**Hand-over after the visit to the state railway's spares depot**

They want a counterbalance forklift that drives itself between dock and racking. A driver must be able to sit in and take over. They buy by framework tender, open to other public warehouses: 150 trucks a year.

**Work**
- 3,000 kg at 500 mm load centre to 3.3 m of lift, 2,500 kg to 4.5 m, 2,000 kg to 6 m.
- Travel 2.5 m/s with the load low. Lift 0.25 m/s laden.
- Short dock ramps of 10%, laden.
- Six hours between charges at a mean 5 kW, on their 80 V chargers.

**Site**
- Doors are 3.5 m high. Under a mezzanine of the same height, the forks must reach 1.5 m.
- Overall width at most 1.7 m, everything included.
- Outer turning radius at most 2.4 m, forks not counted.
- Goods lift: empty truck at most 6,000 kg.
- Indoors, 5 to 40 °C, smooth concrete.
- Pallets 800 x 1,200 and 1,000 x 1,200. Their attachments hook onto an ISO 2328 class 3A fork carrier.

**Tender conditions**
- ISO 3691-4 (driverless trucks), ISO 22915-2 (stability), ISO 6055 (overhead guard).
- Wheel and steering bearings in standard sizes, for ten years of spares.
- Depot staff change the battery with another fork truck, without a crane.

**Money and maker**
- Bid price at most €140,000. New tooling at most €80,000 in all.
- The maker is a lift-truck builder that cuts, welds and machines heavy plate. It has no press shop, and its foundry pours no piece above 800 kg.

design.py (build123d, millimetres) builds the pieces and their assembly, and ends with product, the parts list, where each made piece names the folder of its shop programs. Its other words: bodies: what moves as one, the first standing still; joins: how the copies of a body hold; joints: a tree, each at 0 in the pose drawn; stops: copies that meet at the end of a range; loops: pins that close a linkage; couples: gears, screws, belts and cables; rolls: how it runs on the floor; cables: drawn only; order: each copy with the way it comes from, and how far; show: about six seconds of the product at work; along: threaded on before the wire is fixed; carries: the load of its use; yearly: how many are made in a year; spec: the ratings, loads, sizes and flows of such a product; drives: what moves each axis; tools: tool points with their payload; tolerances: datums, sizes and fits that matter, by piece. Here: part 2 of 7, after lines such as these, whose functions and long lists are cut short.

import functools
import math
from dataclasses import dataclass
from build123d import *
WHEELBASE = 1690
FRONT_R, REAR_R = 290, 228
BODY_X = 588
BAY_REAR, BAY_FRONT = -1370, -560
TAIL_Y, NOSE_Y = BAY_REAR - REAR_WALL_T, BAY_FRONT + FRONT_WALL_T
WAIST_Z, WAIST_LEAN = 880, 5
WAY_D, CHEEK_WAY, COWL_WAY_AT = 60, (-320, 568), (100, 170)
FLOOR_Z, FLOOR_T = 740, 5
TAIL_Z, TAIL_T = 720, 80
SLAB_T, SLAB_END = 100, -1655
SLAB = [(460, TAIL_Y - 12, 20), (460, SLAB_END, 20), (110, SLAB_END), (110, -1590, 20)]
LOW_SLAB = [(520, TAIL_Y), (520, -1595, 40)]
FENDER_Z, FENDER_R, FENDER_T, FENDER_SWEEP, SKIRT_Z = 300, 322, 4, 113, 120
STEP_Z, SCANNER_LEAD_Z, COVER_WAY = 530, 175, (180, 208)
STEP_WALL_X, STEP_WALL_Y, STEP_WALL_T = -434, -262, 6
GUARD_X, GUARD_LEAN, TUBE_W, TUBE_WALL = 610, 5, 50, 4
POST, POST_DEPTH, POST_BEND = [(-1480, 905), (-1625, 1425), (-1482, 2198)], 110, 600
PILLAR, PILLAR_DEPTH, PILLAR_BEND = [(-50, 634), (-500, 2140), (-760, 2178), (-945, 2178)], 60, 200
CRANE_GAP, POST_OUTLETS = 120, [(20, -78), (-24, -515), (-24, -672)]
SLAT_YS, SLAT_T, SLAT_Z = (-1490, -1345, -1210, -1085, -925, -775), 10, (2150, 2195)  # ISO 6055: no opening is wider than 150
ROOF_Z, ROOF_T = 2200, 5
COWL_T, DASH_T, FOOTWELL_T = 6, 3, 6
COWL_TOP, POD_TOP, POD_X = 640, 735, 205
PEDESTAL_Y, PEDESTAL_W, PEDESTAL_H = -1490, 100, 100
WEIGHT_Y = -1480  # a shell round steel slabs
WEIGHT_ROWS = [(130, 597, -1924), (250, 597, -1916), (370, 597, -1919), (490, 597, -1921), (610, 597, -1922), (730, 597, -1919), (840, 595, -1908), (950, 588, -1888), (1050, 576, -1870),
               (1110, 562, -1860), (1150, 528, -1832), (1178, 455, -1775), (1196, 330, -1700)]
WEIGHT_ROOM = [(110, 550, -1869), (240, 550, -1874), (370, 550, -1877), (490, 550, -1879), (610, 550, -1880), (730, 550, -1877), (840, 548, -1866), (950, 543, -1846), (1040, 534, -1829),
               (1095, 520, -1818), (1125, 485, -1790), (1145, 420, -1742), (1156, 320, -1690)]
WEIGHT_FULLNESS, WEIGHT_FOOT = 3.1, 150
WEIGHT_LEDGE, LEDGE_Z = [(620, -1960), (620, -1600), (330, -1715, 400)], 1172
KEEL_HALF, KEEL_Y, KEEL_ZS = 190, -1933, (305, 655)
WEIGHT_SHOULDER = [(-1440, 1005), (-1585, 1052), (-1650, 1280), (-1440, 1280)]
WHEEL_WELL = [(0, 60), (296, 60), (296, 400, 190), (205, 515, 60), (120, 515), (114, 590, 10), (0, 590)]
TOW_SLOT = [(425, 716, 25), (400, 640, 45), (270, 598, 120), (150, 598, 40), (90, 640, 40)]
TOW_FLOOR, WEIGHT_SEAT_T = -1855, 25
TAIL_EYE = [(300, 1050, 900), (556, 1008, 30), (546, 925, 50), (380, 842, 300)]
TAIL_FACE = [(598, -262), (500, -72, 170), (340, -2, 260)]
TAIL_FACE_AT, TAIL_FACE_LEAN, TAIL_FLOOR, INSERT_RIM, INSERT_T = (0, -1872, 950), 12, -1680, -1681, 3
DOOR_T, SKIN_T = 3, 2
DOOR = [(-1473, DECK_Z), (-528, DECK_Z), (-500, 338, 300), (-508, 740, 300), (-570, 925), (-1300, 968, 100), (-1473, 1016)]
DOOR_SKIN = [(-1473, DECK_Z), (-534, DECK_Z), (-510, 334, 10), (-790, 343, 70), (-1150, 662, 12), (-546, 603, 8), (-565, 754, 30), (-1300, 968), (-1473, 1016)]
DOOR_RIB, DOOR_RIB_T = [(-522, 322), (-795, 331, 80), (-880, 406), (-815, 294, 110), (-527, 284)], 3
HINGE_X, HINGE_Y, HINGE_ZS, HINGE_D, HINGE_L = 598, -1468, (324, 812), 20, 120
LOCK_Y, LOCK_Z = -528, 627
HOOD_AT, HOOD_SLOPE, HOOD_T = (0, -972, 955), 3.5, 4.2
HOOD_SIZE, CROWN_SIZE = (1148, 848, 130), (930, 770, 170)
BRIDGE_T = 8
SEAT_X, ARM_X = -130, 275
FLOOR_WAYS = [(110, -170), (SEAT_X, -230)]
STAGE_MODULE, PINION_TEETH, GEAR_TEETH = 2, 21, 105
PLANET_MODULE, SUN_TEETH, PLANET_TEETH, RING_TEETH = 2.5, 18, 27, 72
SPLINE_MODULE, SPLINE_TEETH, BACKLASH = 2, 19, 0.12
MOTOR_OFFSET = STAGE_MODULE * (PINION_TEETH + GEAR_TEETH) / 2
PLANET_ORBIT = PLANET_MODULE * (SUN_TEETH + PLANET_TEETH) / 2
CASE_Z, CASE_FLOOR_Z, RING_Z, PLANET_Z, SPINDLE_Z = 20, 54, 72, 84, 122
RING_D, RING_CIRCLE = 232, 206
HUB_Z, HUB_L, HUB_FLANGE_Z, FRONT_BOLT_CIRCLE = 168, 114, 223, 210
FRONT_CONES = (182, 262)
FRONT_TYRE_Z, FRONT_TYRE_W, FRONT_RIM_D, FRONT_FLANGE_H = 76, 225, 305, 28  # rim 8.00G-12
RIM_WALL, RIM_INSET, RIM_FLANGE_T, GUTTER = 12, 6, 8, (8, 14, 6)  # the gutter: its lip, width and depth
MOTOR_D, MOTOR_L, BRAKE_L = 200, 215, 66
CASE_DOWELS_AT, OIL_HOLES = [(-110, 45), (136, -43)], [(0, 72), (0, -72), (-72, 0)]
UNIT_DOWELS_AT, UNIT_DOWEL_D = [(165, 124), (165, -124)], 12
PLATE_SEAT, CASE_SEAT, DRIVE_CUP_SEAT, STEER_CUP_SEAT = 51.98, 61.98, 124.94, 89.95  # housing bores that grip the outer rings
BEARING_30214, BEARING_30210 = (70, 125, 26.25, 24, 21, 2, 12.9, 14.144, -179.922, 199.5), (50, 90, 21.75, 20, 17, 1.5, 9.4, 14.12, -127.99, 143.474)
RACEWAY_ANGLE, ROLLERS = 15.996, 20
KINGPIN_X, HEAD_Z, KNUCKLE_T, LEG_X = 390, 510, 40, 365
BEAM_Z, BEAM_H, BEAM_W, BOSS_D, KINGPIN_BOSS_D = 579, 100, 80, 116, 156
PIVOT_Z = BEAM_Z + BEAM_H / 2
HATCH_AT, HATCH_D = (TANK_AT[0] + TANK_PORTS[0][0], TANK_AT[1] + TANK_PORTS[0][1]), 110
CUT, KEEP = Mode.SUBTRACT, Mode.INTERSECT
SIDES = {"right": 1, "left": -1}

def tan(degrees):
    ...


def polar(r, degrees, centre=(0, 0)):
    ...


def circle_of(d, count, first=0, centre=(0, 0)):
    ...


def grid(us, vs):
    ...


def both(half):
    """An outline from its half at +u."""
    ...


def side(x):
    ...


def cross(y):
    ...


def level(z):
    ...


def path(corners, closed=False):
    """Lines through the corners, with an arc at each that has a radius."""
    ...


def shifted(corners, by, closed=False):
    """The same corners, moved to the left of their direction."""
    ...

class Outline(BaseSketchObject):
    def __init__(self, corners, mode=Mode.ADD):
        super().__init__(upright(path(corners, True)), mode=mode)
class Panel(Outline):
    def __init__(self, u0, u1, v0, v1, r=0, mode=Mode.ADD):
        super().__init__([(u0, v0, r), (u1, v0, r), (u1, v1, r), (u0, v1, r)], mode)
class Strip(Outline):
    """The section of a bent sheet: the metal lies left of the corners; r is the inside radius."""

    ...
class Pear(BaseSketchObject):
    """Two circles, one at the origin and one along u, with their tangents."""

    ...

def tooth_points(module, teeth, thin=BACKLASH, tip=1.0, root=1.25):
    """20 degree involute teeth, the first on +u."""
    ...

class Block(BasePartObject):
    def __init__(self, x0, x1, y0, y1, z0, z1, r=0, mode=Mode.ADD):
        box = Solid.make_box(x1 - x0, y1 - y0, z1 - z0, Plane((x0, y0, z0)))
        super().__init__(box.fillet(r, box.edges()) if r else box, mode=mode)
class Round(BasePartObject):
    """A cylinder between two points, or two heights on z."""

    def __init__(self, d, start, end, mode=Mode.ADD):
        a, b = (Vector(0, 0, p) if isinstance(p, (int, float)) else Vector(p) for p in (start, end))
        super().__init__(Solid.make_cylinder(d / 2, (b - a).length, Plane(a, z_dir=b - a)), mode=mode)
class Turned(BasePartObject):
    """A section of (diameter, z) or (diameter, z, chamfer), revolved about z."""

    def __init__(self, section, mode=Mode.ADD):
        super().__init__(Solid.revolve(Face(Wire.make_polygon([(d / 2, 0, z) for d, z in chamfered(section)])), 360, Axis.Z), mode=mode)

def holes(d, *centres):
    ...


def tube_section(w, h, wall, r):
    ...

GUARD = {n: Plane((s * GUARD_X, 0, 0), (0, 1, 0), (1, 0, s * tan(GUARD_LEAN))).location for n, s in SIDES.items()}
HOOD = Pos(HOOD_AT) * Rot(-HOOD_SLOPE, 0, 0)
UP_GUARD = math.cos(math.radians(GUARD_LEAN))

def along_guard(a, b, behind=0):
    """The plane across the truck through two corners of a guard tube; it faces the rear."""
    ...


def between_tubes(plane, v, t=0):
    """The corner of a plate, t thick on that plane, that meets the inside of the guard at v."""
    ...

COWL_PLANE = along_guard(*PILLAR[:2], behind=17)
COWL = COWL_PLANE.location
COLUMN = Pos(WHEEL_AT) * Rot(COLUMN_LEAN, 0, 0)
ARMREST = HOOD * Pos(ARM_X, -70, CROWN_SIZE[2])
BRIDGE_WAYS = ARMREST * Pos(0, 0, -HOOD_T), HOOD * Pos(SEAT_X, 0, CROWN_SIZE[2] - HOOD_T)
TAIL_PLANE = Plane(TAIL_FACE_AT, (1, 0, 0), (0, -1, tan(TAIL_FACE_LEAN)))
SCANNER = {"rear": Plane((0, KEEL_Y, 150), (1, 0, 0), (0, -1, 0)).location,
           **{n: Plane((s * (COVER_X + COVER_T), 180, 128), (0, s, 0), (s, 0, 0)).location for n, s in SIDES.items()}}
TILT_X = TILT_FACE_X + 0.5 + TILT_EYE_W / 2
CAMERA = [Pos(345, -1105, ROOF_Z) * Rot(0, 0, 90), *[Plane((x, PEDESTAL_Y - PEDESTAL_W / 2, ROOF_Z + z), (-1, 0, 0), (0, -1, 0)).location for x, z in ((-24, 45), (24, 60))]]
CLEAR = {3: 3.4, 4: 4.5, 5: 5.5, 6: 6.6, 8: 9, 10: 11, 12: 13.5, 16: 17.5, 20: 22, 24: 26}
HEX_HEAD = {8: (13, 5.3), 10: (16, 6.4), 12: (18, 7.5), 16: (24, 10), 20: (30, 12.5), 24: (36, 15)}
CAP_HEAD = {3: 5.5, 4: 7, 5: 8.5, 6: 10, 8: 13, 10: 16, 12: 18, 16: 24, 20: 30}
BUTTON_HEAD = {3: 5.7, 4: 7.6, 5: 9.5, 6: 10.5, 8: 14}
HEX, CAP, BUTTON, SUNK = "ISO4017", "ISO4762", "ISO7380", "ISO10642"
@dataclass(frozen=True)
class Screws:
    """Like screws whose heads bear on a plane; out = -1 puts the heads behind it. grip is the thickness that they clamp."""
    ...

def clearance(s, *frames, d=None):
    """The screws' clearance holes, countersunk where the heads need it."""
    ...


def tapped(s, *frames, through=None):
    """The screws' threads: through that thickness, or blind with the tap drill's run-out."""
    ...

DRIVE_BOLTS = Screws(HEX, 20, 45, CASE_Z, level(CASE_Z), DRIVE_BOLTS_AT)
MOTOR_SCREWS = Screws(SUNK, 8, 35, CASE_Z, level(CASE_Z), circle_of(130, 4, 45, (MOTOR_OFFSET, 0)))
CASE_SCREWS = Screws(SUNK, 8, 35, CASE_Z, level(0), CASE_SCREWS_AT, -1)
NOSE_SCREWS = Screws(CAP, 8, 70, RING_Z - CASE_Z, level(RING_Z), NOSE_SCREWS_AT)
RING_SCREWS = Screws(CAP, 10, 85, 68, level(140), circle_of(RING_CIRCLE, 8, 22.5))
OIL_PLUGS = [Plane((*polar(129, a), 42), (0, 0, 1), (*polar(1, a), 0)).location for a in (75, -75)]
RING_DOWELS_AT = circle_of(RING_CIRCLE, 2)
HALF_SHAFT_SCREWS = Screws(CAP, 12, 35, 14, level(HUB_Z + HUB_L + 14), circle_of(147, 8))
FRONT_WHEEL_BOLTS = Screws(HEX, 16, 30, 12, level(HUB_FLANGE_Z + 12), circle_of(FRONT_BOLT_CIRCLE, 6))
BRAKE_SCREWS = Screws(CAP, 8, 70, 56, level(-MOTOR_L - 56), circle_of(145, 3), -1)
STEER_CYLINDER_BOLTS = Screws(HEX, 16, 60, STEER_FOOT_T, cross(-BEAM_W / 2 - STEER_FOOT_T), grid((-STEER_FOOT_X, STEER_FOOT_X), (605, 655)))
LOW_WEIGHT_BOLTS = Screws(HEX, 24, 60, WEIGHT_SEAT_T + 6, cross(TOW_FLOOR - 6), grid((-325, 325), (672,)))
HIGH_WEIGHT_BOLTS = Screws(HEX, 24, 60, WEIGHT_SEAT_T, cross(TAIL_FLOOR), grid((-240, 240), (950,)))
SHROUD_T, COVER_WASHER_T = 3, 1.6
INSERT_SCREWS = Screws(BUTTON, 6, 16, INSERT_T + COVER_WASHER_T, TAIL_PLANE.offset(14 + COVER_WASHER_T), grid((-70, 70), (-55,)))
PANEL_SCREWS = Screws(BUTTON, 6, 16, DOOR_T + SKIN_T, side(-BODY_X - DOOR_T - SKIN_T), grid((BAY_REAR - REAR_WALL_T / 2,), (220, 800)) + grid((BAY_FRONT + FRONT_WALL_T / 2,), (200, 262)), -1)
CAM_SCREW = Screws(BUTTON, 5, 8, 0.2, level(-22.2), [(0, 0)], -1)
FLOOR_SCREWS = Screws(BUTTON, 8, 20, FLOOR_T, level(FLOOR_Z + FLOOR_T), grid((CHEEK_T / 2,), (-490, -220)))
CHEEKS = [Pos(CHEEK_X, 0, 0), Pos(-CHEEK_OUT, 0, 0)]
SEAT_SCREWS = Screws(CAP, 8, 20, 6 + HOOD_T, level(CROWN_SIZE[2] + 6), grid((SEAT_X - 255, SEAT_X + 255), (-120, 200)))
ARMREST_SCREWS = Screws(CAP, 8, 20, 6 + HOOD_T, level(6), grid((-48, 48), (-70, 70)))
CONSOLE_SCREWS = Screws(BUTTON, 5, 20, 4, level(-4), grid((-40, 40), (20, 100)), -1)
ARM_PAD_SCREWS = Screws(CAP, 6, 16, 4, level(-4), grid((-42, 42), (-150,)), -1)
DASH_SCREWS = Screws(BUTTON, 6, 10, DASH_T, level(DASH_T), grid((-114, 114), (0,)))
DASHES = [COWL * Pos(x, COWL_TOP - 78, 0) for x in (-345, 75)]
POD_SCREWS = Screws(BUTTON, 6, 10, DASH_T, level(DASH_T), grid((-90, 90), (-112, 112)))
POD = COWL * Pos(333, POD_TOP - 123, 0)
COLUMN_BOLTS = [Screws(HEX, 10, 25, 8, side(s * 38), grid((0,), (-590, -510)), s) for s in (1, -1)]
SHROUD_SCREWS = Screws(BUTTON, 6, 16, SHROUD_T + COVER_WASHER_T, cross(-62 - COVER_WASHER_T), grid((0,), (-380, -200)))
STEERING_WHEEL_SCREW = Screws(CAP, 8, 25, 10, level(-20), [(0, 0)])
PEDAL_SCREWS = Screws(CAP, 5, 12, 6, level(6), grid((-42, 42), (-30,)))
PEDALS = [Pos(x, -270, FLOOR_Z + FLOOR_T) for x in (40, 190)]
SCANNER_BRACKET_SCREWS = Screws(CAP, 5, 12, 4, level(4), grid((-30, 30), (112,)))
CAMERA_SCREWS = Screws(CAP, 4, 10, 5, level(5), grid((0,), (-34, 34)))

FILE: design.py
def make_hinge_lug():
    with BuildPart() as lug:
        with BuildSketch(side(BODY_X)):
            Panel(HINGE_Y - 10, TAIL_Y, -HINGE_L / 2, -4)
        extrude(amount=-10)
    return lug.part


def make_seat_bridge():
    top = [tuple((HOOD * Pos(0, y, CROWN_SIZE[2] - HOOD_T)).position)[1:] for y in (290, -290)]
    with BuildPart() as bridge:
        with BuildSketch(Plane.YZ):
            Strip([(BAY_FRONT, 860), (BAY_FRONT, 950), *top, (BAY_REAR, 1020), (BAY_REAR, 920)], BRIDGE_T, 10)
        extrude(amount=402, both=True)
        tapped(SEAT_SCREWS, HOOD, through=BRIDGE_T)
        tapped(ARMREST_SCREWS, ARMREST, through=BRIDGE_T)
        with Locations(*BRIDGE_WAYS):
            Round(24, -BRIDGE_T, 0, CUT)
        with Locations(*[BRIDGE_WAYS[1] * Pos(*c) for c in grid((-200, 50, 180, 310, 480), (-230, 250))]):  # push-in ties hang the harness over the battery
            Round(8, -BRIDGE_T, 0, CUT)
    return bridge.part


# ---- Overhead guard
def bent_tube(corners, depth, radius):
    line = path([(*c, radius) for c in corners])
    heading = Vector(*corners[1]) - Vector(*corners[0])
    with BuildPart() as tube:
        with BuildSketch(Plane(corners[0], (0, 0, 1), heading)):
            tube_section(TUBE_W, depth, TUBE_WALL, 12)
        sweep(path=line)
    return tube.part


POST_PLUG = Pos(0, POST_DEPTH / 2 - TUBE_WALL, -55) * Rot(-90, 0, 0)


def guard_post(s):
    with BuildPart() as post:
        add(bent_tube(POST, POST_DEPTH, POST_BEND))
        with Locations(post_top()):
            for y, z in POST_OUTLETS:  # cable outlets in the inner wall
                Round(36, (s * (TUBE_W / 2 - TUBE_WALL), y, z), (s * TUBE_W / 2, y, z), CUT)
        if s < 0:
            with Locations(post_top() * POST_PLUG):
                Round(25, 0, TUBE_WALL, CUT)
    return post.part


def make_right_guard_post():
    return guard_post(1)


def make_left_guard_post():
    return guard_post(-1)


def post_top():
    return Plane(POST[2], (0, 0, -1), Vector(*POST[2]) - Vector(*POST[1])).location


def make_post_cap():
    with BuildPart() as cap:
        with BuildSketch():
            RectangleRounded(TUBE_W, POST_DEPTH, 12)
            holes(20, (0, -25))
        extrude(amount=3)
    return cap.part


def make_guard_pillar():
    return bent_tube(PILLAR, PILLAR_DEPTH, PILLAR_BEND)


POST_RAKE = math.degrees(math.atan2(POST[2][0] - POST[1][0], POST[2][1] - POST[1][1]))
ROOF_RAIL_START = POST[2][0] - (POST[2][1] - PILLAR[3][1]) * tan(POST_RAKE) + POST_DEPTH / 2 / math.cos(math.radians(POST_RAKE))


def roof_rail(end):
    with BuildPart() as rail:
        with BuildSketch(side(end - ROOF_RAIL_START)):
            tube_section(PILLAR_DEPTH, TUBE_W, TUBE_WALL, 12)
        extrude(amount=ROOF_RAIL_START - end - 20)
        split(bisect_by=Plane((0, 0, 0), z_dir=(1, -tan(POST_RAKE), 0)))
    return rail.part


def make_left_roof_rail():
    return roof_rail(PILLAR[3][0])


def make_right_roof_rail():
    return roof_rail(PILLAR[3][0] - CRANE_GAP)


def cross_plate(plane, v0, v1, t):
    with BuildPart() as plate:
        with BuildSketch():
            Outline(both([between_tubes(plane, v, t) for v in (v0, v1)]))
        extrude(amount=t)
    return plate.part


def make_roof_slat():
    return cross_plate(Plane.XZ, *SLAT_Z, SLAT_T)


def make_roof_header():
    return cross_plate(Plane.XZ, 2115, 2165, SLAT_T)


def make_rear_panel():
    edge = lambda v: between_tubes(along_guard(*POST[:2], behind=30), v, 4)
    horn = edge(505)[0] - 6
    with BuildPart() as panel:
        with BuildSketch():  # its upper corners blend into the posts
            Outline(both([edge(224), edge(505), (horn, 505), (horn, 450, 50)]))
            holes(45, (430, 345), (0, 254))
        extrude(amount=4)
    return panel.part


def make_roof_plate():
    with BuildPart() as plate:
        with BuildSketch(level(ROOF_Z)):
            Outline([(-390, -1555, 10), (390, -1555, 10), (390, -1075, 10), (298, -1075, 10), (298, -1340, 20), (-390, -1340, 10)])
            holes(50, (0, PEDESTAL_Y + 20))
        extrude(amount=-ROOF_T)
        tapped(CAMERA_SCREWS, CAMERA[0], through=ROOF_T)
    return plate.part


def make_post_gusset():
    with BuildPart() as gusset:
        with BuildSketch():
            Outline([(TAIL_Y, 900), (TAIL_Y, 1120), (-1560, 1120), (-1510, 900)])
        extrude(amount=15)
    return gusset.part


def footwell_side(rear, top):
    cowl = lambda v: (COWL_PLANE.origin.Y - (v * UP_GUARD + 3 - COWL_PLANE.origin.Z) * COWL_PLANE.z_dir.Z / COWL_PLANE.z_dir.Y, v)
    up = lambda z: z / UP_GUARD + (TUBE_W / 2 + FOOTWELL_T) * tan(GUARD_LEAN)
    arch = FENDER_R + FENDER_T - 0.5
    with BuildPart() as plate:
        with BuildSketch():  # it stands on the step and the fender
            Outline([(rear, up(STEP_Z)), cowl(up(STEP_Z)), cowl(top), (rear, top - 10)])
            holes(2 * arch, (0, up(FENDER_Z + FENDER_R + FENDER_T) - arch))
        extrude(amount=FOOTWELL_T)
    return plate.part


def make_right_footwell_side():
    return footwell_side(NOSE_Y, 892)


def make_left_footwell_side():
    return footwell_side(STEP_WALL_Y - 12, 760)  # it ends ahead of the driver's step


def make_cowl_plate():
    edge = lambda v, s=1: (s * between_tubes(COWL_PLANE, v, -COWL_T)[0], v)
    with BuildPart() as plate:
        with BuildSketch():
            Outline([edge(112, -1), edge(112), edge(POD_TOP), (POD_X, POD_TOP, 20), (POD_X, COWL_TOP), edge(COWL_TOP, -1)])
            for s in (1, -1):  # the tilt cylinders pass under here
                Panel(s * TILT_X - 60, s * TILT_X + 60, 80, 150, 20, CUT)
            holes(12, (300, 370), (310, 335), (350, 330))
            holes(WAY_D, COWL_WAY_AT)
        extrude(amount=-COWL_T)
        tapped(DASH_SCREWS, *[COWL.inverse() * d for d in DASHES], through=COWL_T)
        tapped(POD_SCREWS, COWL.inverse() * POD, through=COWL_T)
    return plate.part


def make_floor_plate():
    with BuildPart() as plate:
        with BuildSketch(level(FLOOR_Z)):
            Outline([(STEP_WALL_X, NOSE_Y + 3, 10), (495, NOSE_Y + 3, 10), (495, -128, 10), (-495, -128, 10), (-495, STEP_WALL_Y, 10), (STEP_WALL_X, STEP_WALL_Y, STEP_WALL_T)])
            holes(HATCH_D, HATCH_AT)
            holes(WAY_D, *FLOOR_WAYS)
            with Locations(*grid((-TILT_X, TILT_X), (-128,))):  # room for the tilt cylinders to swing
                RectangleRounded(76, 60, 12, mode=CUT)
        extrude(amount=FLOOR_T)
        clearance(FLOOR_SCREWS, *CHEEKS, d=10)
        tapped(PEDAL_SCREWS, *PEDALS, through=FLOOR_T)
    return plate.part


def make_hatch_plug():
    return blanking_plug(HATCH_D, FLOOR_T)


def make_grab_handle():
    with BuildPart() as handle:
        with BuildSketch(Plane.XZ):
            Circle(8)
        sweep(path=path(GRAB_HANDLE))
    return handle.part


GRAB_HANDLE = [(0, 0), (0, 70, 35), (300, 70, 35), (300, 0)]


# ---- Counterweight
def weight_body(rows, front):
    """A loft through level sections, each half a superellipse with 3 degrees of draft toward the rear."""
    sections = []
    for z, half, rear in rows:
        depth, power = front - rear, 2 / WEIGHT_FULLNESS
        arc = [(math.cos(math.radians(a)) ** power, math.sin(math.radians(a)) ** power) for a in (0, 7, 20, 36, 52, 68, 82)]
        right = [Vector((half - tan(3) * depth * v) * u, front - depth * v, z) for u, v in arc]
        points = [*right, Vector(0, rear, z), *[Vector(-p.X, p.Y, z) for p in reversed(right)]]
        curve = Edge.make_spline(points, [Vector(-tan(5), s, 0) * depth / 4 for s in (-1, 1)], parameters=list(range(len(points))), scale=False)
        sections.append(Wire([curve, Edge.make_line(points[-1], points[0])]))
    return Solid.make_loft(sections)


def drafted(half, y, depth, grow=0, draft=2):
    """A symmetric outline on the plane y, drawn toward the rear; with a positive draft it widens on the way."""
    with BuildPart() as prism:
        with BuildSketch(cross(y)):
            Outline(shifted(both(half), grow, True))
        extrude(amount=depth, taper=-draft)
    return prism.part


@functools.cache
def weight_outside():
    """The casting's outer form, as its pattern has it."""
    with BuildPart() as form:
        add(weight_body(WEIGHT_ROWS, WEIGHT_Y))
        with BuildSketch(Plane.YZ):
            Outline([(WEIGHT_Y, WEIGHT_FOOT - 15), (-1960, WEIGHT_FOOT + 2), (-1960, 1180), (WEIGHT_Y, 1195)])
        extrude(amount=700, both=True, mode=KEEP)
        with BuildSketch():  # flat flanks, in line with the doors
            Outline(both([(BODY_X + 4 - 500 * tan(2), WEIGHT_Y - 500), (BODY_X + 4, WEIGHT_Y)]))
        extrude(amount=1300, mode=KEEP)
        with BuildSketch(Plane((0, WEIGHT_LEDGE[2][1], LEDGE_Z), (1, 0, 0), (0, -tan(3), 1))):  # the ledge behind the crest
            with Locations((0, -WEIGHT_LEDGE[2][1])):
                Outline(both(WEIGHT_LEDGE))
        extrude(amount=60, dir=(0, 1, 1), mode=CUT)
        with BuildSketch(Plane((0, KEEL_Y, KEEL_ZS[0]), (1, 0, 0), (0, 1, 2))):  # the keel down the tongue
            Outline([(0, 0), (KEEL_HALF, 30), (-KEEL_HALF, 30)])
        extrude(amount=KEEL_ZS[1] - KEEL_ZS[0], dir=(0, 0, 1))
        add(drafted(TAIL_EYE, TAIL_FLOOR, 260, grow=2, draft=1.5), mode=CUT)
        add(drafted(TOW_SLOT, TOW_FLOOR, 90), mode=CUT)
        with BuildSketch(cross(TOW_FLOOR)):  # the two blocks inside the tow slot
            for s in (1, -1):
                Panel(s * 48, s * 262, 585, 730)
        extrude(amount=22, taper=10)
        with BuildSketch(level(1030)):  # notch in the top lip
            Outline(both([(95, -1885), (45, -1838)]))
        extrude(amount=170, mode=CUT)
        with BuildSketch(Plane(SCANNER["rear"]).offset(-30)):  # pad for the rear scanner
            Panel(-59, 59, 7, 151, 8)
        extrude(amount=30, taper=5)
        for place in INSERT_SCREWS.places():  # posts for the tail insert
            seat = place * Pos(0, 0, -INSERT_SCREWS.grip)
            post = Solid.make_cone(22, 12, 230, Plane((seat.position.X, TAIL_FLOOR, seat.position.Z - 2), z_dir=(0, -1, 0)))
            add(post.split(Plane(seat), Keep.BOTTOM))
    return form.part


@functools.cache
def weight_core():
    """All that the core takes out: the room for axle and slabs, the wheel wells, and the shoulder for the guard."""
    with BuildPart() as core:
        add(weight_body(WEIGHT_ROOM, WEIGHT_Y + 5))
        add(drafted(TAIL_EYE, TAIL_FLOOR + WEIGHT_SEAT_T, 300, grow=20, draft=1.5), mode=CUT)
        add(drafted(TOW_SLOT, TOW_FLOOR + WEIGHT_SEAT_T, 110, grow=14), mode=CUT)
        Block(-44, 44, TOW_FLOOR - 1, TOW_FLOOR + 40, 648, 708)
        Block(BODY_X - 8, BODY_X + 30, WEIGHT_Y - 36, WEIGHT_Y + 10, HINGE_ZS[1] - HINGE_L / 2 - 6, HINGE_ZS[1] + HINGE_L / 2 + 6, 5)  # pocket behind the upper hinge
        with BuildSketch(Plane.YZ):
            Outline(WEIGHT_SHOULDER)
        extrude(amount=620, both=True)
        for name, s in SIDES.items():
            with BuildSketch(Plane((s * KINGPIN_X, -WHEELBASE, 0), (-s, 0, 0), (0, s, 0))):
                Outline(WHEEL_WELL)
            revolve(axis=Axis((s * KINGPIN_X, -WHEELBASE, 0), (0, 0, 1)))
            with BuildSketch(Plane(GUARD[name]).offset(s * 30)):
                Outline([(-1470, 875), (-1540, 875), (-1590, 1075), (-1470, 1075)])
            extrude(amount=-s * 80)
    return core.part


def make_counterweight():
    with BuildPart() as weight:
        add(weight_outside())
        add(weight_core(), mode=CUT)
        clearance(LOW_WEIGHT_BOLTS, d=28)
        clearance(HIGH_WEIGHT_BOLTS, d=28)
        tapped(INSERT_SCREWS)
        tapped(SCANNER_BRACKET_SCREWS, SCANNER["rear"])
        with Locations(SCANNER["rear"]):
            Round(14, (0, 85, 0), (0, 85, -80), CUT)
        Round(20, (0, TAIL_FLOOR, 950), (0, TAIL_FLOOR + WEIGHT_SEAT_T, 950), CUT)  # tail light cable
    return weight.part


def make_weight_slab():
    with BuildPart() as slab:  # the solid part of the counterweight
        with BuildSketch():
            Outline(both(SLAB))
        extrude(amount=SLAB_T)
        tapped(HIGH_WEIGHT_BOLTS, Pos(0, 0, -TAIL_Z - TAIL_T - SLAB_T))
    return slab.part


def make_low_slab():
    with BuildPart() as slab:  # the solid part of the counterweight ahead of the steer axle
        with BuildSketch():
            Outline(both(LOW_SLAB))
        extrude(amount=SLAB_T)
    return slab.part


def make_weight_washer():
    with BuildPart() as washer:
        with BuildSketch():
            RectangleRounded(112, 70, 28)
            holes(CLEAR[24], (0, 0))
        extrude(amount=-6)
    return washer.part


def tail_face(grow):
    """All that lies ahead of the tail insert's leaning, wrapped face."""
    with BuildPart() as body:
        with BuildSketch(Plane(TAIL_FACE_AT, (1, 0, 0), -TAIL_PLANE.y_dir)):
            Outline(shifted(both(TAIL_FACE), -grow, True))
        extrude(amount=170, both=True)
    return body.part


@functools.cache
def tail_insert_form(grow, skirt=0):
    """The tail insert as a solid; shrunk by its wall, it is the forming tool."""
    with BuildPart() as form:
        add(tail_face(grow))
        add(drafted(TAIL_EYE, INSERT_RIM + skirt, 250, grow=grow + skirt * tan(1.5), draft=-1.5), mode=KEEP)
        walls = [f for f in form.faces() if abs(f.normal_at().Y) < 0.1]
        fillet([e for e in form.edges() if sum(e in f.edges() for f in walls) == 1 and (e @ 0.5).Y < INSERT_RIM - 0.01], 7 + grow)
        with BuildSketch(TAIL_PLANE.offset(grow - 2)):  # the raised trapezoid
            Outline(shifted(both([(252, -95.5), (74, 85)]), -grow / 3, True))
        boss = extrude(amount=16, taper=55, mode=Mode.PRIVATE)
        add(boss.fillet(8 + grow, [e for e in boss.edges() if TAIL_PLANE.to_local_coords(e @ 0.5).Z > grow]))
    return form.part


def make_tail_insert():
    with BuildPart() as insert:
        add(tail_insert_form(0))
        add(tail_insert_form(-INSERT_T), mode=CUT)
        clearance(INSERT_SCREWS, d=8)
        with Locations(TAIL_PLANE):
            for s in (1, -1):
                Round(8, (s * 170, 72, 0), (s * 170, 72, -8), CUT)
    return insert.part


def tail_light(s):
    loop = [(140, 1021), (300, 1021, 900), (527, 986, 16), (520, 940, 30), (375, 872, 280), (276, 872)]
    with BuildPart() as light:
        with BuildSketch(cross(TAIL_FLOOR - 5)):
            Outline([(s * c[0], *c[1:]) for c in shifted(loop, 11) + shifted(loop, -11)[::-1]])
        extrude(amount=250)
        add(tail_face(6), mode=KEEP)
        add(tail_face(0), mode=CUT)
    return light.part


def make_right_tail_light():
    return tail_light(1)


def make_left_tail_light():
    return tail_light(-1)


# ---- Side panels and battery door
def side_sheet(corners, inside, t, door):
    """A sheet that leans in above the waist, on the right side."""
    lean = [(BODY_X, 100), (BODY_X, WAIST_Z), (BODY_X - 200 * tan(WAIST_LEAN), WAIST_Z + 200)]
    with BuildPart() as sheet:
        with BuildSketch(cross(-450)):
            Strip(shifted(lean, -inside - t), t, 4 + inside)
        extrude(amount=1100)
        with BuildSketch(Plane.YZ):
            Outline(corners)
            if door:
                for z in HINGE_ZS:
                    Panel(HINGE_Y - 20, HINGE_Y + 13, z - HINGE_L / 2 - 3, z + HINGE_L / 2 + 3, mode=CUT)
                if not inside:
                    holes(19.3, (LOCK_Y, LOCK_Z))
            else:
                holes(8, *PANEL_SCREWS.centres)
        extrude(amount=700, mode=KEEP)
    return sheet.part


def make_battery_door():
    return side_sheet(DOOR, 0, DOOR_T, True)


def make_door_skin():
    return side_sheet(DOOR_SKIN, DOOR_T, SKIN_T, True)


def make_side_panel():
    return mirror(side_sheet(DOOR, 0, DOOR_T, False), Plane.YZ)


def make_side_panel_skin():
    return mirror(side_sheet(DOOR_SKIN, DOOR_T, SKIN_T, False), Plane.YZ)


def make_door_rib():
    with BuildPart() as rib:
        with BuildSketch(Plane.YZ):  # a welded strip
            Outline(DOOR_RIB)
        extrude(amount=DOOR_RIB_T)
    return rib.part


def make_hinge_leaf():
    with BuildPart() as leaf:
        with BuildSketch(Plane.YZ):
            Outline([(13, -58), (80, -58, 38), (80, 58, 38), (HINGE_D / 2, 58), (HINGE_D / 2, 3), (13, 3)])
            Outline([(26, -24), (54, -24, 18), (54, 24, 18), (26, 24)], CUT)
        extrude(amount=6)
    return leaf.part


def hinge_barrel(s):
    """Half a bullet hinge, lying on z = 0 along y."""
    with BuildPart() as barrel:
        Round(HINGE_D, (0, s, HINGE_D / 2), (0, s * HINGE_L / 2, HINGE_D / 2))
        fillet(barrel.edges().filter_by(GeomType.CIRCLE).sort_by(Axis.Y)[-(s > 0)], 0.36 * HINGE_D)
    return barrel.part


HINGE_AXIS = Plane((0, 0, HINGE_D / 2), (1, 0, 0), (0, 1, 0))


def make_hinge_pin_half():
    with BuildPart() as half:
        add(hinge_barrel(-1))
        with Locations(HINGE_AXIS):
            Turned([(0, -2), (12, -2), (12, 43, 1.8), (0, 43)])
    return half.part


def make_hinge_socket_half():
    with BuildPart() as half:
        add(hinge_barrel(1))
        with Locations(HINGE_AXIS):
            Round(12.2, -1, 44, CUT)
    return half.part


def make_hinge_ring():
    with BuildPart() as washer:
        with Locations(HINGE_AXIS):
            Turned([(12.2, -0.98), (HINGE_D, -0.98), (HINGE_D, 0.98), (12.2, 0.98)])
    return washer.part


def make_lock_body():
    with BuildPart() as body:
        Turned([(12, 0), (12, 4), (26, 4, 1.5), (26, 0), (19, 0), (19, -19), (12, -19)])
    return body.part


def make_lock_plug():
    with BuildPart() as plug:
        Turned([(0, 6), (16, 6), (16, 4.05), (11.9, 4.05), (11.9, -19.2), (0, -19.2)])
        Block(-4, 4, -4, 4, -22, -19)
        Block(-4, 4, -1, 1, 1, 6, mode=CUT)
        tapped(CAM_SCREW)
    return plug.part


def make_lock_cam():
    with BuildPart() as cam:
        with BuildSketch(level(-19.2)):
            Panel(-9, 42, -9, 9, 6)
            Rectangle(8.05, 8.05, mode=CUT)
        extrude(amount=-3)
    return cam.part


def make_lock_nut():
    return hex_nut(19, 24, 4)


# ---- Hood and driver's place
def formed(tiers, grow, skirt=0):
    """A vacuum-formed body: tiers of (width, length, z from, z to, corner radius, draft, edge radius), grown all round and drawn on down by skirt."""
    with BuildPart() as body:
        for w, l, z0, z1, r, draft, edge in tiers:
            below = skirt * (z0 == 0)
            wider, z0 = grow / math.cos(math.radians(draft)) + below * tan(draft), z0 - below
            with BuildSketch(level(z0)):
                RectangleRounded(w + 2 * wider, l + 2 * wider, r + wider)
            extrude(amount=z1 - z0 + grow, taper=draft)
            fillet(body.edges().group_by(Axis.Z)[-1], edge + grow)
    return body.part


HOOD_TIERS = [(*HOOD_SIZE[:2], 0, HOOD_SIZE[2], 60, 7, 20), (*CROWN_SIZE[:2], HOOD_SIZE[2] - 10, CROWN_SIZE[2], 110, 35, 30)]
DASH_TIERS, DASH_FLANGE = [(206, 130, 0, 110, 35, 6, 18)], (250, 156)
POD_TIERS, POD_FLANGE = [(236, 202, 0, 130, 55, 8, 28)], (256, 246)


def make_hood():
    with BuildPart() as hood:
        add(formed(HOOD_TIERS, 0))
        add(formed(HOOD_TIERS, -HOOD_T), mode=CUT)
        clearance(SEAT_SCREWS, d=19)
        clearance(ARMREST_SCREWS, HOOD.inverse() * ARMREST, d=19)
        with Locations(*[HOOD.inverse() * way for way in BRIDGE_WAYS]):
            Round(34, 0, HOOD_T, CUT)
    return hood.part


def make_hood_sleeve():
    return ring(8.4, 16, HOOD_T)


def dash_cover(tiers, flange, screws):
    with BuildPart() as cover:
        with BuildSketch():
            Rectangle(*flange)
        extrude(amount=screws.grip)
        add(formed(tiers, 0))
        add(formed(tiers, -screws.grip), mode=CUT)
        clearance(screws, d=7.5)
    return cover.part


def make_dash_cover():
    return dash_cover(DASH_TIERS, DASH_FLANGE, DASH_SCREWS)


def make_dash_pod():
    return dash_cover(POD_TIERS, POD_FLANGE, POD_SCREWS)


def make_column_bracket():
    on_cowl = [tuple((COLUMN.inverse() * COWL * Pos(0, v, 0)).position)[1:] for v in (345, 530)]
    with BuildPart() as bracket:
        with BuildSketch(Plane.YZ):
            Outline([*on_cowl, (-28, -485, 10), (-28, -615, 10)])
            holes(CLEAR[10], *COLUMN_BOLTS[0].centres)
        extrude(amount=8)
    return bracket.part


def make_steering_column():
    with BuildPart() as column:
        Block(-30, 30, -30, 30, -615, -230, 4)
        Block(-20, 20, -59, 0, -400, -180)
        Round(96, -235, -105)
        Round(20, -150, -105, CUT)
        for screws in (*COLUMN_BOLTS, SHROUD_SCREWS):
            tapped(screws)
    return column.part


def make_steering_shaft():
    with BuildPart() as shaft:
        Round(19.94, -150, -30)
        Block(7, 12, -12, 12, -60, -30, mode=CUT)
        tapped(STEERING_WHEEL_SCREW)
    return shaft.part


def shroud_form(grow):
    with BuildPart() as form:
        with BuildSketch(cross(48)):
            Outline(shifted(both([(54, -450, 26), (54, -300, 80), (84, -235, 40), (84, -88, 30)]), -grow, True))
        extrude(amount=110 + grow, taper=3)
        fillet(form.edges().group_by(Axis.Y)[0], 16 + grow)
    return form.part


def make_column_shroud():
    with BuildPart() as shroud:
        add(shroud_form(0))
        add(shroud_form(-SHROUD_T), mode=CUT)
        for z, half, rear in ((-460, 31, -32), (-108, 12, -13)):  # notches for the column and its shaft
            with BuildSketch(level(z)):
                Outline(both([(half, rear, 3), (half + 3, 50)]))
            extrude(amount=24, mode=CUT)
        clearance(SHROUD_SCREWS)
    return shroud.part


def make_cover_washer():
    return ring(6.4, 18, COVER_WASHER_T)


def make_steering_wheel():
    with BuildPart() as wheel:
        Turned([(0, -40), (80, -40), (270, -7), (270, 5), (80, -26), (0, -26)])
        with BuildSketch(level(-50)):  # three spokes are left of the dish
            with PolarLocations(75, 3, 30):
                Rectangle(150, 30)
        extrude(amount=70, mode=KEEP)
        with BuildSketch(Plane.XZ):
            Panel(125, 151, -13, 13, 11)
        revolve(axis=Axis.Z)
        Turned([(0, -60), (60, -60), (96, -30), (84, -8), (24, -8), (24, -20), (0, -20)])
        with Locations(polar(138, 200)):  # spinner knob
            Turned([(0, 0), (14, 0), (14, 22), (42, 34), (42, 58, 8), (0, 58)])
        with BuildSketch(level(-60)):
            Circle(10)
            Panel(7.03, 12, -12, 12, mode=CUT)
        extrude(amount=30, mode=CUT)
        clearance(STEERING_WHEEL_SCREW)
    return wheel.part


def make_pedal():
    with BuildPart() as pedal:
        Block(-52, 52, -50, 60, 0, 6)
        with BuildSketch(Plane.YZ):
            Outline([(-45, 6), (30, 6), (30, 60), (85, 120), (75, 130)])
        extrude(amount=30, both=True)
        clearance(PEDAL_SCREWS)
    return pedal.part


def make_seat():
    with BuildPart() as seat:
        with Locations((SEAT_X, 0, CROWN_SIZE[2])):
            Block(-270, 270, -150, 230, 0, 6)
            Block(-210, 210, -170, 250, 5, 50, 12)
            Block(-230, 230, -140, 295, 35, 115, 35)
            for s in (1, -1):
                Block(s * 195 - 42, s * 195 + 42, -110, 270, 60, 140, 32)
            with Locations(Pos(0, -130, 40) * Rot(12, 0, 0)):
                Block(-215, 215, -55, 40, 0, 385, 42)
                for s in (1, -1):
                    Block(s * 190 - 44, s * 190 + 44, -30, 85, 90, 330, 38)
                for x in (-50, 50):
                    Round(36, (x, -50, 225), (x, -61, 225))
        clearance(SEAT_SCREWS)
    return seat.part


ARM_RISE = Vector(0, 220, 206)
STRUT_SCREW = Screws(HEX, 8, 12, 0, side(30), [(-12, 75)])  # it holds the lead's clip inside, and takes 5 N m


def make_armrest_foot():
    with BuildPart() as foot:
        with BuildSketch():
            RectangleRounded(124, 190, 12)
        extrude(amount=6)
        clearance(ARMREST_SCREWS)
        Round(24, 0, 6, CUT)
    return foot.part


def make_armrest_strut():
    rake = Vector(0, -ARM_RISE.Y, ARM_RISE.Z)
    with BuildPart() as strut:
        with BuildSketch(level(-80)):
            tube_section(60, 100, 3, 6)
        extrude(amount=ARM_RISE.length + 160)
        split(bisect_by=Plane((0, 0, 0), z_dir=rake))
        split(bisect_by=Plane((0, 0, ARM_RISE.length), z_dir=-rake))
        tapped(STRUT_SCREW, through=3)
    return strut.part


def make_armrest_plate():
    with BuildPart() as plate:
        with BuildSketch():
            Panel(-55, 55, -230, 130, 15)
        extrude(amount=-4)
        clearance(CONSOLE_SCREWS)
        clearance(ARM_PAD_SCREWS)
        Round(24, -4, 0, CUT)
    return plate.part


def make_arm_pad():
    with BuildPart() as pad:
        Block(-58, 58, -250, -55, 0, 48, 10)
        tapped(ARM_PAD_SCREWS)
    return pad.part


CONSOLE_H = 58
HORN_BUTTON_AT = (24, 60, CONSOLE_H)
LEVERS_AT = [(-28, 212, 26), (28, 212, 26), (-20, 60, CONSOLE_H)]


def console_form(grow):
    with BuildPart() as form:
        for y, w, length, height in ((102, 124, 305, LEVERS_AT[0][2]), (52, 130, 212, CONSOLE_H)):
            with Locations((0, y)):
                add(formed([(w, length, 0, height, 28, 4, 10)], grow))
    return form.part


def make_armrest_console():
    with BuildPart() as console:
        add(console_form(0))
        add(console_form(-3), mode=CUT)
        with Locations(*CONSOLE_SCREWS.centres):  # cored bosses
            Turned([(4.1, 0), (9, 0), (10, CONSOLE_H - 2), (0, CONSOLE_H - 2), (0, CONSOLE_H - 4), (3.1, CONSOLE_H - 4)])
        with Locations(*LEVERS_AT):
            Round(16, -3, 0, CUT)
        with Locations(HORN_BUTTON_AT):
            Round(22.3, -3, 0, CUT)
    return console.part


def make_control_lever():
    with BuildPart() as lever:
        Turned([(0, -14), (16, -14, 1), (16, 0), (34, 0), (14, 22), (12, 40), (28, 52), (30, 80, 7), (0, 80)])
    return lever.part


# ---- Standard parts
def screw(s):
    """A screw to its standard; the head bears on z = 0."""
    d = s.d
    with BuildPart() as part:
        shank = [(0, -s.length), (d, -s.length, 0.5)]
        if s.standard == HEX:
            Turned([*shank, (d, 0), (0, 0)])
            with BuildSketch():
                RegularPolygon(HEX_HEAD[d][0] / 2, 6, major_radius=False)
            extrude(amount=HEX_HEAD[d][1])
            return part.part
        if s.standard == CAP:
            top, key = d, 0.8 * d
            Turned([*shank, (d, 0), (CAP_HEAD[d], 0), (CAP_HEAD[d], top, 0.1 * d), (0, top)])
        elif s.standard == BUTTON:
            top, key = 0.55 * d, 0.62 * d
            Turned([*shank, (d, 0), (BUTTON_HEAD[d], 0), (BUTTON_HEAD[d], 0.1 * d), (1.4 * d, 0.38 * d), (0.8 * d, top), (0, top)])
        else:
            head = 33.6 if d == 16 else 2.24 * d  # ISO 10642; the M16 head lies 1.1 below the face
            top, key = (head - 2.24 * d) / 2, 0.62 * d
            Turned([(0, top - s.length), (d, top - s.length, 0.5), (d, -0.62 * d), (head, top), (0, top)])
        with BuildSketch(level(top)):
            RegularPolygon(key / 2, 6, major_radius=False)
        extrude(amount=-0.4 * d, mode=CUT)
    return part.part


def hex_nut(d, flats, height):
    with BuildPart() as nut:
        with BuildSketch():
            RegularPolygon(flats / 2, 6, major_radius=False)
            holes(d, (0, 0))
        extrude(amount=height)
    return nut.part


def ring(bore, outside, width):
    with BuildPart() as part:
        Turned([(bore, 0), (outside, 0, 0.4), (outside, width, 0.4), (bore, width)])
    return part.part

@functools.cache
def taper_cone(bore, outside, width, cone, cup, corner, roller, lean, apex, reach):
    """The inner ring with its rollers and cage; its back lies on z = width."""
    half = RACEWAY_ANGLE - lean
    long, low, high = 0.68 * cone, width - 0.87 * cone, width - 0.19 * cone
    r_low, r_high = ((z - apex) * tan(lean - half) + 0.05 for z in (low, high))
    cage, flare = (bore + outside) / 4 + 0.2 * roller, 0.41 * cone * tan(lean)
    with BuildPart() as part:
        with Locations((0, 0, (low + high) / 2)):
            Cone(cage - flare, cage + flare, 0.82 * cone)
            Cone(cage - flare - 0.12 * roller, cage + flare - 0.12 * roller, 0.82 * cone, mode=CUT)
        with Locations(*[Rot(0, 0, 360 * k / ROLLERS) * Pos(0, 0, apex) * Rot(0, lean, 0) * Pos(0, 0, reach) for k in range(ROLLERS)]):
            Cone((reach - long / 2) * tan(half), (reach + long / 2) * tan(half), long)
        with BuildSketch(Plane.XZ):
            Outline([(bore / 2, width - cone), (r_low + 0.12 * roller, width - cone), (r_low + 0.12 * roller, low), (r_low, low), (r_high, high),
                     (r_high + 0.35 * roller, high), (r_high + 0.35 * roller, width), (bore / 2, width, corner)])
        revolve(axis=Axis.Z)
    return part.part


def taper_cup(bore, outside, width, cone, cup, corner, roller, lean, apex, reach):
    with BuildPart() as part:
        with BuildSketch(Plane.XZ):
            Outline([(outside / 2, 0, 1.5), (outside / 2, cup), *[(0.04 + (z - apex) * tan(RACEWAY_ANGLE), z) for z in (cup, 0)]])
        revolve(axis=Axis.Z)
    return part.part


def shaft_seal(d, outside, width):
    case = [(0.93, 0), (1, 0.1), (1, 0.9), (0.93, 1), (0.76, 1), (0.72, 0.95), (0.72, 0.28)]
    lip = [(0.3, 0.28), (0.25, 0.42), (0.3, 0.56), (0.3, 0.76), (0.36, 0.8), (0.36, 0.88), (0.3, 0.95), (0.23, 0.95), (0, 0.72), (0.205, 0.28), (0.22, 0)]
    with BuildPart() as seal:
        with BuildSketch(Plane.XZ):
            Outline([*[((d + a * (outside - d)) / 2, b * width) for a, b in case], *[(d / 2 + a * width, b * width) for a, b in lip]])
            with Locations((d / 2 + 0.34 * width, 0.66 * width)):
                Circle(0.07 * width)  # garter spring
        revolve(axis=Axis.Z)
    return seal.part


def slotted_nut(d, outside, width):
    with BuildPart() as nut:
        Turned([(d, 0), (outside, 0, 3), (outside, width), (d, width)])
        with PolarLocations(outside / 2, 4):
            Block(-3, 3, -3.5, 3.5, 0, width, mode=CUT)
    return nut.part


def dowel(d, length):
    with BuildPart() as pin:
        Turned([(0, 0), (d, 0, 0.8), (d, length, 0.8), (0, length)])
    return pin.part


def circlip(bore, outside, t):
    with BuildPart() as clip:
        with BuildSketch():
            Circle(outside / 2)
            Circle(bore / 2, mode=CUT)
            Panel(0, outside, -2, 2, mode=CUT)  # a plain slit ring, without its lugs
        extrude(amount=t)
    return clip.part


def spur_gear(module, teeth, width, bore, keyway=None):
    with BuildPart() as gear:
        with BuildSketch():
            Outline(tooth_points(module, teeth))
            if keyway:
                Panel(0, keyway[1], -keyway[0] / 2, keyway[0] / 2, mode=CUT)
        extrude(amount=width)
        Turned([(0, 0), (bore + 1.6, 0), (bore, 0.8), (bore, width - 0.8), (bore + 1.6, width), (0, width)], mode=CUT)
    return gear.part


def gutter(d, width):
    """The groove at a rim's outer end, as (diameter, z); the nose of a self-locking tyre snaps into it."""
    lip, wide, deep = GUTTER
    return [(d, width - lip - wide), (d - 2 * deep, width - lip - wide), (d - 2 * deep, width - lip), (d, width - lip)]


def rim(d, width):
    bore = d - 2 * RIM_WALL
    with BuildPart() as part:
        Turned([(bore, RIM_INSET, 3), (d, RIM_INSET, 4), *gutter(d, width), (d, width, 3), (bore, width, 3)])
    return part.part


def rim_flange(d, height):
    with BuildPart() as flange:
        with BuildSketch(level(RIM_INSET)):
            Circle(d / 2 + height)
            holes(d + 0.2, (0, 0))
        extrude(amount=RIM_FLANGE_T)
    return flange.part


def wheel_disc(d, bore, bolts):
    with BuildPart() as disc:
        with BuildSketch(bolts.plane):
            Circle(d / 2 - RIM_WALL - 0.1)
            holes(bore + 0.4, (0, 0))
        extrude(amount=-bolts.grip)
        clearance(bolts)
    return disc.part


def tyre_section(r, width, rim_d, flange):
    """The tyre is stretched onto its rim. Its heel bears on the flange, and its nose locks in the gutter."""
    bead, heel, rib = round(0.99 * rim_d) / 2, RIM_INSET + RIM_FLANGE_T, rim_d / 2 + flange + 3
    _, (_, start), (_, end), _ = gutter(rim_d, width)
    return [(bead, heel), (rib - 2, heel), (rib + 6, 0), (r - 2, 2, 34), (r + 0.2, width / 2, 900), (r - 2, width - 2, 34), (rib + 9, width), (rib + 7, width + 3), (rib + 2, width + 3), (rib, width - 2),
            (rim_d / 2 + 4, width - 2), (rim_d / 2, end), (bead - GUTTER[2], end), (bead - GUTTER[2], start), (bead, start)]


# ---- Drive units
def make_motor_plate():
    with BuildPart() as plate:
        with BuildSketch():
            Outline([(-130, -130, 128), (30, -130), (70, -150, 20), (215, -150, 40), (288, -60, 60), (288, 60, 60), (215, 150, 40), (70, 150, 20), (30, 130), (-130, 130, 128)])
            holes(60, (MOTOR_OFFSET, 0))
        extrude(amount=CASE_Z)
        Round(PLATE_SEAT, 5, CASE_Z, CUT)
        Round(44, 4, 5, CUT)
        with Locations(*CASE_DOWELS_AT):
            Round(8, 0, CASE_Z, CUT)
        with Locations(*UNIT_DOWELS_AT):
            Round(UNIT_DOWEL_D, 0, CASE_Z, CUT)
        for screws in (DRIVE_BOLTS, MOTOR_SCREWS, CASE_SCREWS):
            clearance(screws)
        tapped(NOSE_SCREWS, through=CASE_Z)
    return plate.part


def gear_case_outside(stock=0):
    with BuildPart() as case:
        with BuildSketch(level(CASE_Z - stock)):
            Pear(130 + stock * tan(1.5), 53 + stock * tan(1.5), MOTOR_OFFSET)
        extrude(amount=RING_Z - CASE_Z + 2 * stock, taper=1.5)
    return case.part


def gear_case_room(stock=0):
    with BuildPart() as room:
        with BuildSketch(level(CASE_Z - stock)):
            Pear(111 + stock * tan(2), 29 + stock * tan(2), MOTOR_OFFSET)
        extrude(amount=CASE_FLOOR_Z - CASE_Z + stock, taper=2)
        fillet(room.edges().group_by(Axis.Z)[-1], 2.5)
    return room.part


def make_gear_case():
    with BuildPart() as case:
        add(gear_case_outside())
        add(gear_case_room(), mode=CUT)
        Round(CASE_SEAT, CASE_FLOOR_Z, CASE_FLOOR_Z + 14, CUT)
        Round(56, CASE_FLOOR_Z, RING_Z, CUT)
        tapped(CASE_SCREWS)
        clearance(NOSE_SCREWS, d=8.5)
        tapped(RING_SCREWS, through=RING_Z - CASE_FLOOR_Z)
        with Locations(*CASE_DOWELS_AT):
            Round(8, CASE_Z, RING_Z, CUT)
        with Locations(*RING_DOWELS_AT):
            Round(8, CASE_FLOOR_Z, RING_Z, CUT)
        with Locations(*OIL_HOLES):  # oil passes between the stages
            Round(8.5, CASE_FLOOR_Z, RING_Z, CUT)
        with Locations(*OIL_PLUGS):  # filler above, drain below
            Round(12, -22, 2, CUT)
    return case.part


def make_oil_plug():
    with BuildPart() as plug:
        Turned([(0, -10), (12, -10, 0.8), (12, 0), (0, 0)])
        with BuildSketch():
            RegularPolygon(3, 6, major_radius=False)
        extrude(amount=-5, mode=CUT)
    return plug.part


def make_traction_motor():
    with BuildPart() as motor:
        Turned([(30, 3), (59.96, 3, 0.5), (59.96, 0), (MOTOR_D, 0, 4), (MOTOR_D, -25), (186, -25), (186, -MOTOR_L + 25), (MOTOR_D, -MOTOR_L + 25), (MOTOR_D, -MOTOR_L, 4),
                (30, -MOTOR_L), (30, -MOTOR_L + 28), (112, -MOTOR_L + 28), (112, -28), (30, -28)])
        with PolarLocations(92, 16, 11.25):  # cooling ribs
            Block(0, 8, -2, 2, -MOTOR_L + 24, -24)
        Block(88, 103, -12, 12, -185, -95)  # terminal board
        tapped(MOTOR_SCREWS, Pos(-MOTOR_OFFSET, 0, 0))
        tapped(BRAKE_SCREWS)
    return motor.part


def make_traction_rotor():
    with BuildPart() as rotor:
        Turned([(0, 50), (20.02, 50, 1), (20.02, 21), (29.95, 21), (29.95, -28.1), (40, -28.1), (40, -38), (111, -38), (111, -MOTOR_L + 38), (40, -MOTOR_L + 38),
                (40, -MOTOR_L + 28.1), (29.95, -MOTOR_L + 28.1), (29.95, -MOTOR_L - 34, 1), (0, -MOTOR_L - 34)])
        Block(8, 12.5, -2.99, 2.99, 24, 48)  # keys, as supplied
        Block(12, 18, -3.99, 3.99, -MOTOR_L - 30, -MOTOR_L - 3)
    return rotor.part


def make_brake_magnet():
    with BuildPart() as magnet:
        Turned([(132, 0), (165, 0), (165, -56, 2), (120, -56), (120, -BRAKE_L, 2), (52, -BRAKE_L), (52, -11.3), (132, -11.3)])
        clearance(BRAKE_SCREWS, Pos(0, 0, MOTOR_L))
    return magnet.part


def make_brake_disc():
    with BuildPart() as disc:
        Turned([(29.95, -0.15), (129, -0.15), (129, -11.15), (48, -11.15), (48, -30), (29.95, -30)])
        Block(0, 18.3, -4, 4, -30, 0, mode=CUT)
    return disc.part


def make_motor_pinion():
    return spur_gear(STAGE_MODULE, PINION_TEETH, 30, 20, (6, 12.8))  # DIN 6885 keyway


def make_stage_gear():
    return spur_gear(STAGE_MODULE, GEAR_TEETH, 29, 34.98, (10, 20.8))  # DIN 6885 keyway


SUN_SHAFT = [(0, 5), (25.01, 5, 1), (25.01, CASE_Z), (35.02, CASE_Z, 0.5), (35.02, 68), (38.5, 68), (38.5, PLANET_Z)]
SUN_KEY_Z, SUN_KEY = 36.5, (28, 10)


def make_sun_shaft():
    with BuildPart() as shaft:
        Turned([*SUN_SHAFT, (0, PLANET_Z)])
        with BuildSketch(level(PLANET_Z)):
            Outline(tooth_points(PLANET_MODULE, SUN_TEETH))
        extrude(amount=35)
        with BuildSketch(side(12.5)):
            with Locations((0, SUN_KEY_Z)):
                SlotOverall(*SUN_KEY, rotation=90)
        extrude(amount=8, mode=CUT)
    return shaft.part


def make_gear_key():
    with BuildPart() as key:
        with BuildSketch(Plane.YZ):
            SlotOverall(*SUN_KEY, rotation=90)
        extrude(amount=8)
    return key.part


def make_plate_bearing_inner():
    return race(25, 38.45, 15, 1)


def make_plate_bearing_outer():
    return race(52, 38.55, 15, 1)


def make_case_bearing_inner():
    return race(35, 48.45, 14, 1)


def make_case_bearing_outer():
    return race(62, 48.55, 14, 1)


def race(seat, split, width, edge):
    """One ring of a ball bearing; the balls are drawn as a ridge on the inner ring."""
    with BuildPart() as part:
        Turned([(seat, 0, edge), (split, 0), (split, width / 2 - 3), (split + 6, width / 2), (split, width / 2 + 3), (split, width), (seat, width, edge)])
    return part.part


RING_GAPS = tooth_points(PLANET_MODULE, RING_TEETH, -0.2, 1.25, 0.8)
SPLINE_GAPS = tooth_points(SPLINE_MODULE, SPLINE_TEETH, 0, 1.1, 0.55)


def make_ring_gear():
    with BuildPart() as gear:
        with BuildSketch(level(RING_Z)):
            Circle(RING_D / 2)
            Outline(RING_GAPS, CUT)
            holes(8, *RING_DOWELS_AT)
            holes(CLEAR[10], *RING_SCREWS.centres)
        extrude(amount=SPINDLE_Z - RING_Z)
    return gear.part


def make_planet_gear():
    return spur_gear(PLANET_MODULE, PLANET_TEETH, 36, 31.97)


def make_planet_needle_bearing():
    return ring(25, 32, 32)


def make_planet_pin():
    with BuildPart() as pin:
        Turned([(0, -4.3), (40, -4.3, 0.5), (40, -0.3), (24.96, -0.3), (24.96, 36.5), (22.04, 36.5), (22.04, 61, 1), (0, 61)])
    return pin.part


def make_planet_carrier():
    with BuildPart() as carrier:
        with BuildSketch():
            Circle(76)
            Outline(SPLINE_GAPS, CUT)
            holes(22, *circle_of(2 * PLANET_ORBIT, 3))
        extrude(amount=26)
    return carrier.part


HALF_SHAFT = [(32.5, 147), (32.5, 165), (44, 165), (44, HUB_Z + HUB_L - 3), (124.8, HUB_Z + HUB_L - 3, 0.5), (124.8, HUB_Z + HUB_L), (168, HUB_Z + HUB_L),
              (168, HUB_Z + HUB_L + 14, 1), (0, HUB_Z + HUB_L + 14)]


def make_half_shaft():
    with BuildPart() as shaft:
        Turned([(0, 147), *HALF_SHAFT])
        with BuildSketch(level(147)):
            Outline(tooth_points(SPLINE_MODULE, SPLINE_TEETH))
        extrude(amount=-26)
        clearance(HALF_SHAFT_SCREWS)
    return shaft.part


def make_drive_spindle():
    with BuildPart() as spindle:
        inner, outer = FRONT_CONES
        Turned([(160, SPINDLE_Z, 1), (RING_D, SPINDLE_Z, 1), (RING_D, 140, 1), (180, 140), (180, 165, 3), (100, 165), (100, inner - 2, 1.5), (88, inner - 2), (88, inner),
                (70.01, inner), (70.01, outer + 14, 1.5), (48, outer + 14), (48, 147), (160, 147)])
        clearance(RING_SCREWS)
        with Locations(*RING_DOWELS_AT):
            Round(8, SPINDLE_Z, 140, CUT)
    return spindle.part


def make_drive_hub():
    with BuildPart() as hub:
        end, seats = HUB_Z + HUB_L, (FRONT_CONES[0] + BEARING_30214[2], FRONT_CONES[1] - BEARING_30214[2])
        Turned([(DRIVE_CUP_SEAT, HUB_Z, 1), (160, HUB_Z, 2), (160, HUB_FLANGE_Z - 20), (250, HUB_FLANGE_Z - 20, 1), (250, HUB_FLANGE_Z, 1), (170, HUB_FLANGE_Z), (170, end, 1),
                (DRIVE_CUP_SEAT, end, 1), (DRIVE_CUP_SEAT, seats[1]), (114, seats[1]), (114, seats[0]), (DRIVE_CUP_SEAT, seats[0])])
        tapped(FRONT_WHEEL_BOLTS, through=20)
        tapped(HALF_SHAFT_SCREWS)
    return hub.part


def make_drive_bearing_cone():
    return taper_cone(*BEARING_30214)


def make_drive_bearing_cup():
    return taper_cup(*BEARING_30214)


def make_drive_hub_seal():
    return shaft_seal(100, 125, 10)


def make_drive_hub_nut():
    return slotted_nut(70, 92, 12)


def make_case_dowel():
    return dowel(8, 32)


def make_ring_dowel():
    return dowel(8, 80)


def make_unit_dowel():
    return dowel(UNIT_DOWEL_D, 40)


def make_front_rim():
    return rim(FRONT_RIM_D, FRONT_TYRE_W)


def make_front_rim_flange():
    return rim_flange(FRONT_RIM_D, FRONT_FLANGE_H)


def make_front_wheel_disc():
    return wheel_disc(FRONT_RIM_D, 170, FRONT_WHEEL_BOLTS)


def make_front_tyre():
    with BuildPart() as tyre:
        with BuildSketch(Plane.XZ):
            Outline(tyre_section(FRONT_R, FRONT_TYRE_W, FRONT_RIM_D, FRONT_FLANGE_H))
        revolve(axis=Axis.Z)
    return tyre.part


# ---- Steer axle
def make_steer_beam():
    with BuildPart() as beam:
        with BuildSketch(level(BEAM_Z)):
            Rectangle(2 * KINGPIN_X, BEAM_W)
            holes(KINGPIN_BOSS_D, (-KINGPIN_X, 0), (KINGPIN_X, 0))
        extrude(amount=BEAM_H)
        Round(50, (0, -BEAM_W / 2, PIVOT_Z), (0, BEAM_W / 2, PIVOT_Z), CUT)
        tapped(STEER_CYLINDER_BOLTS)
    return beam.part
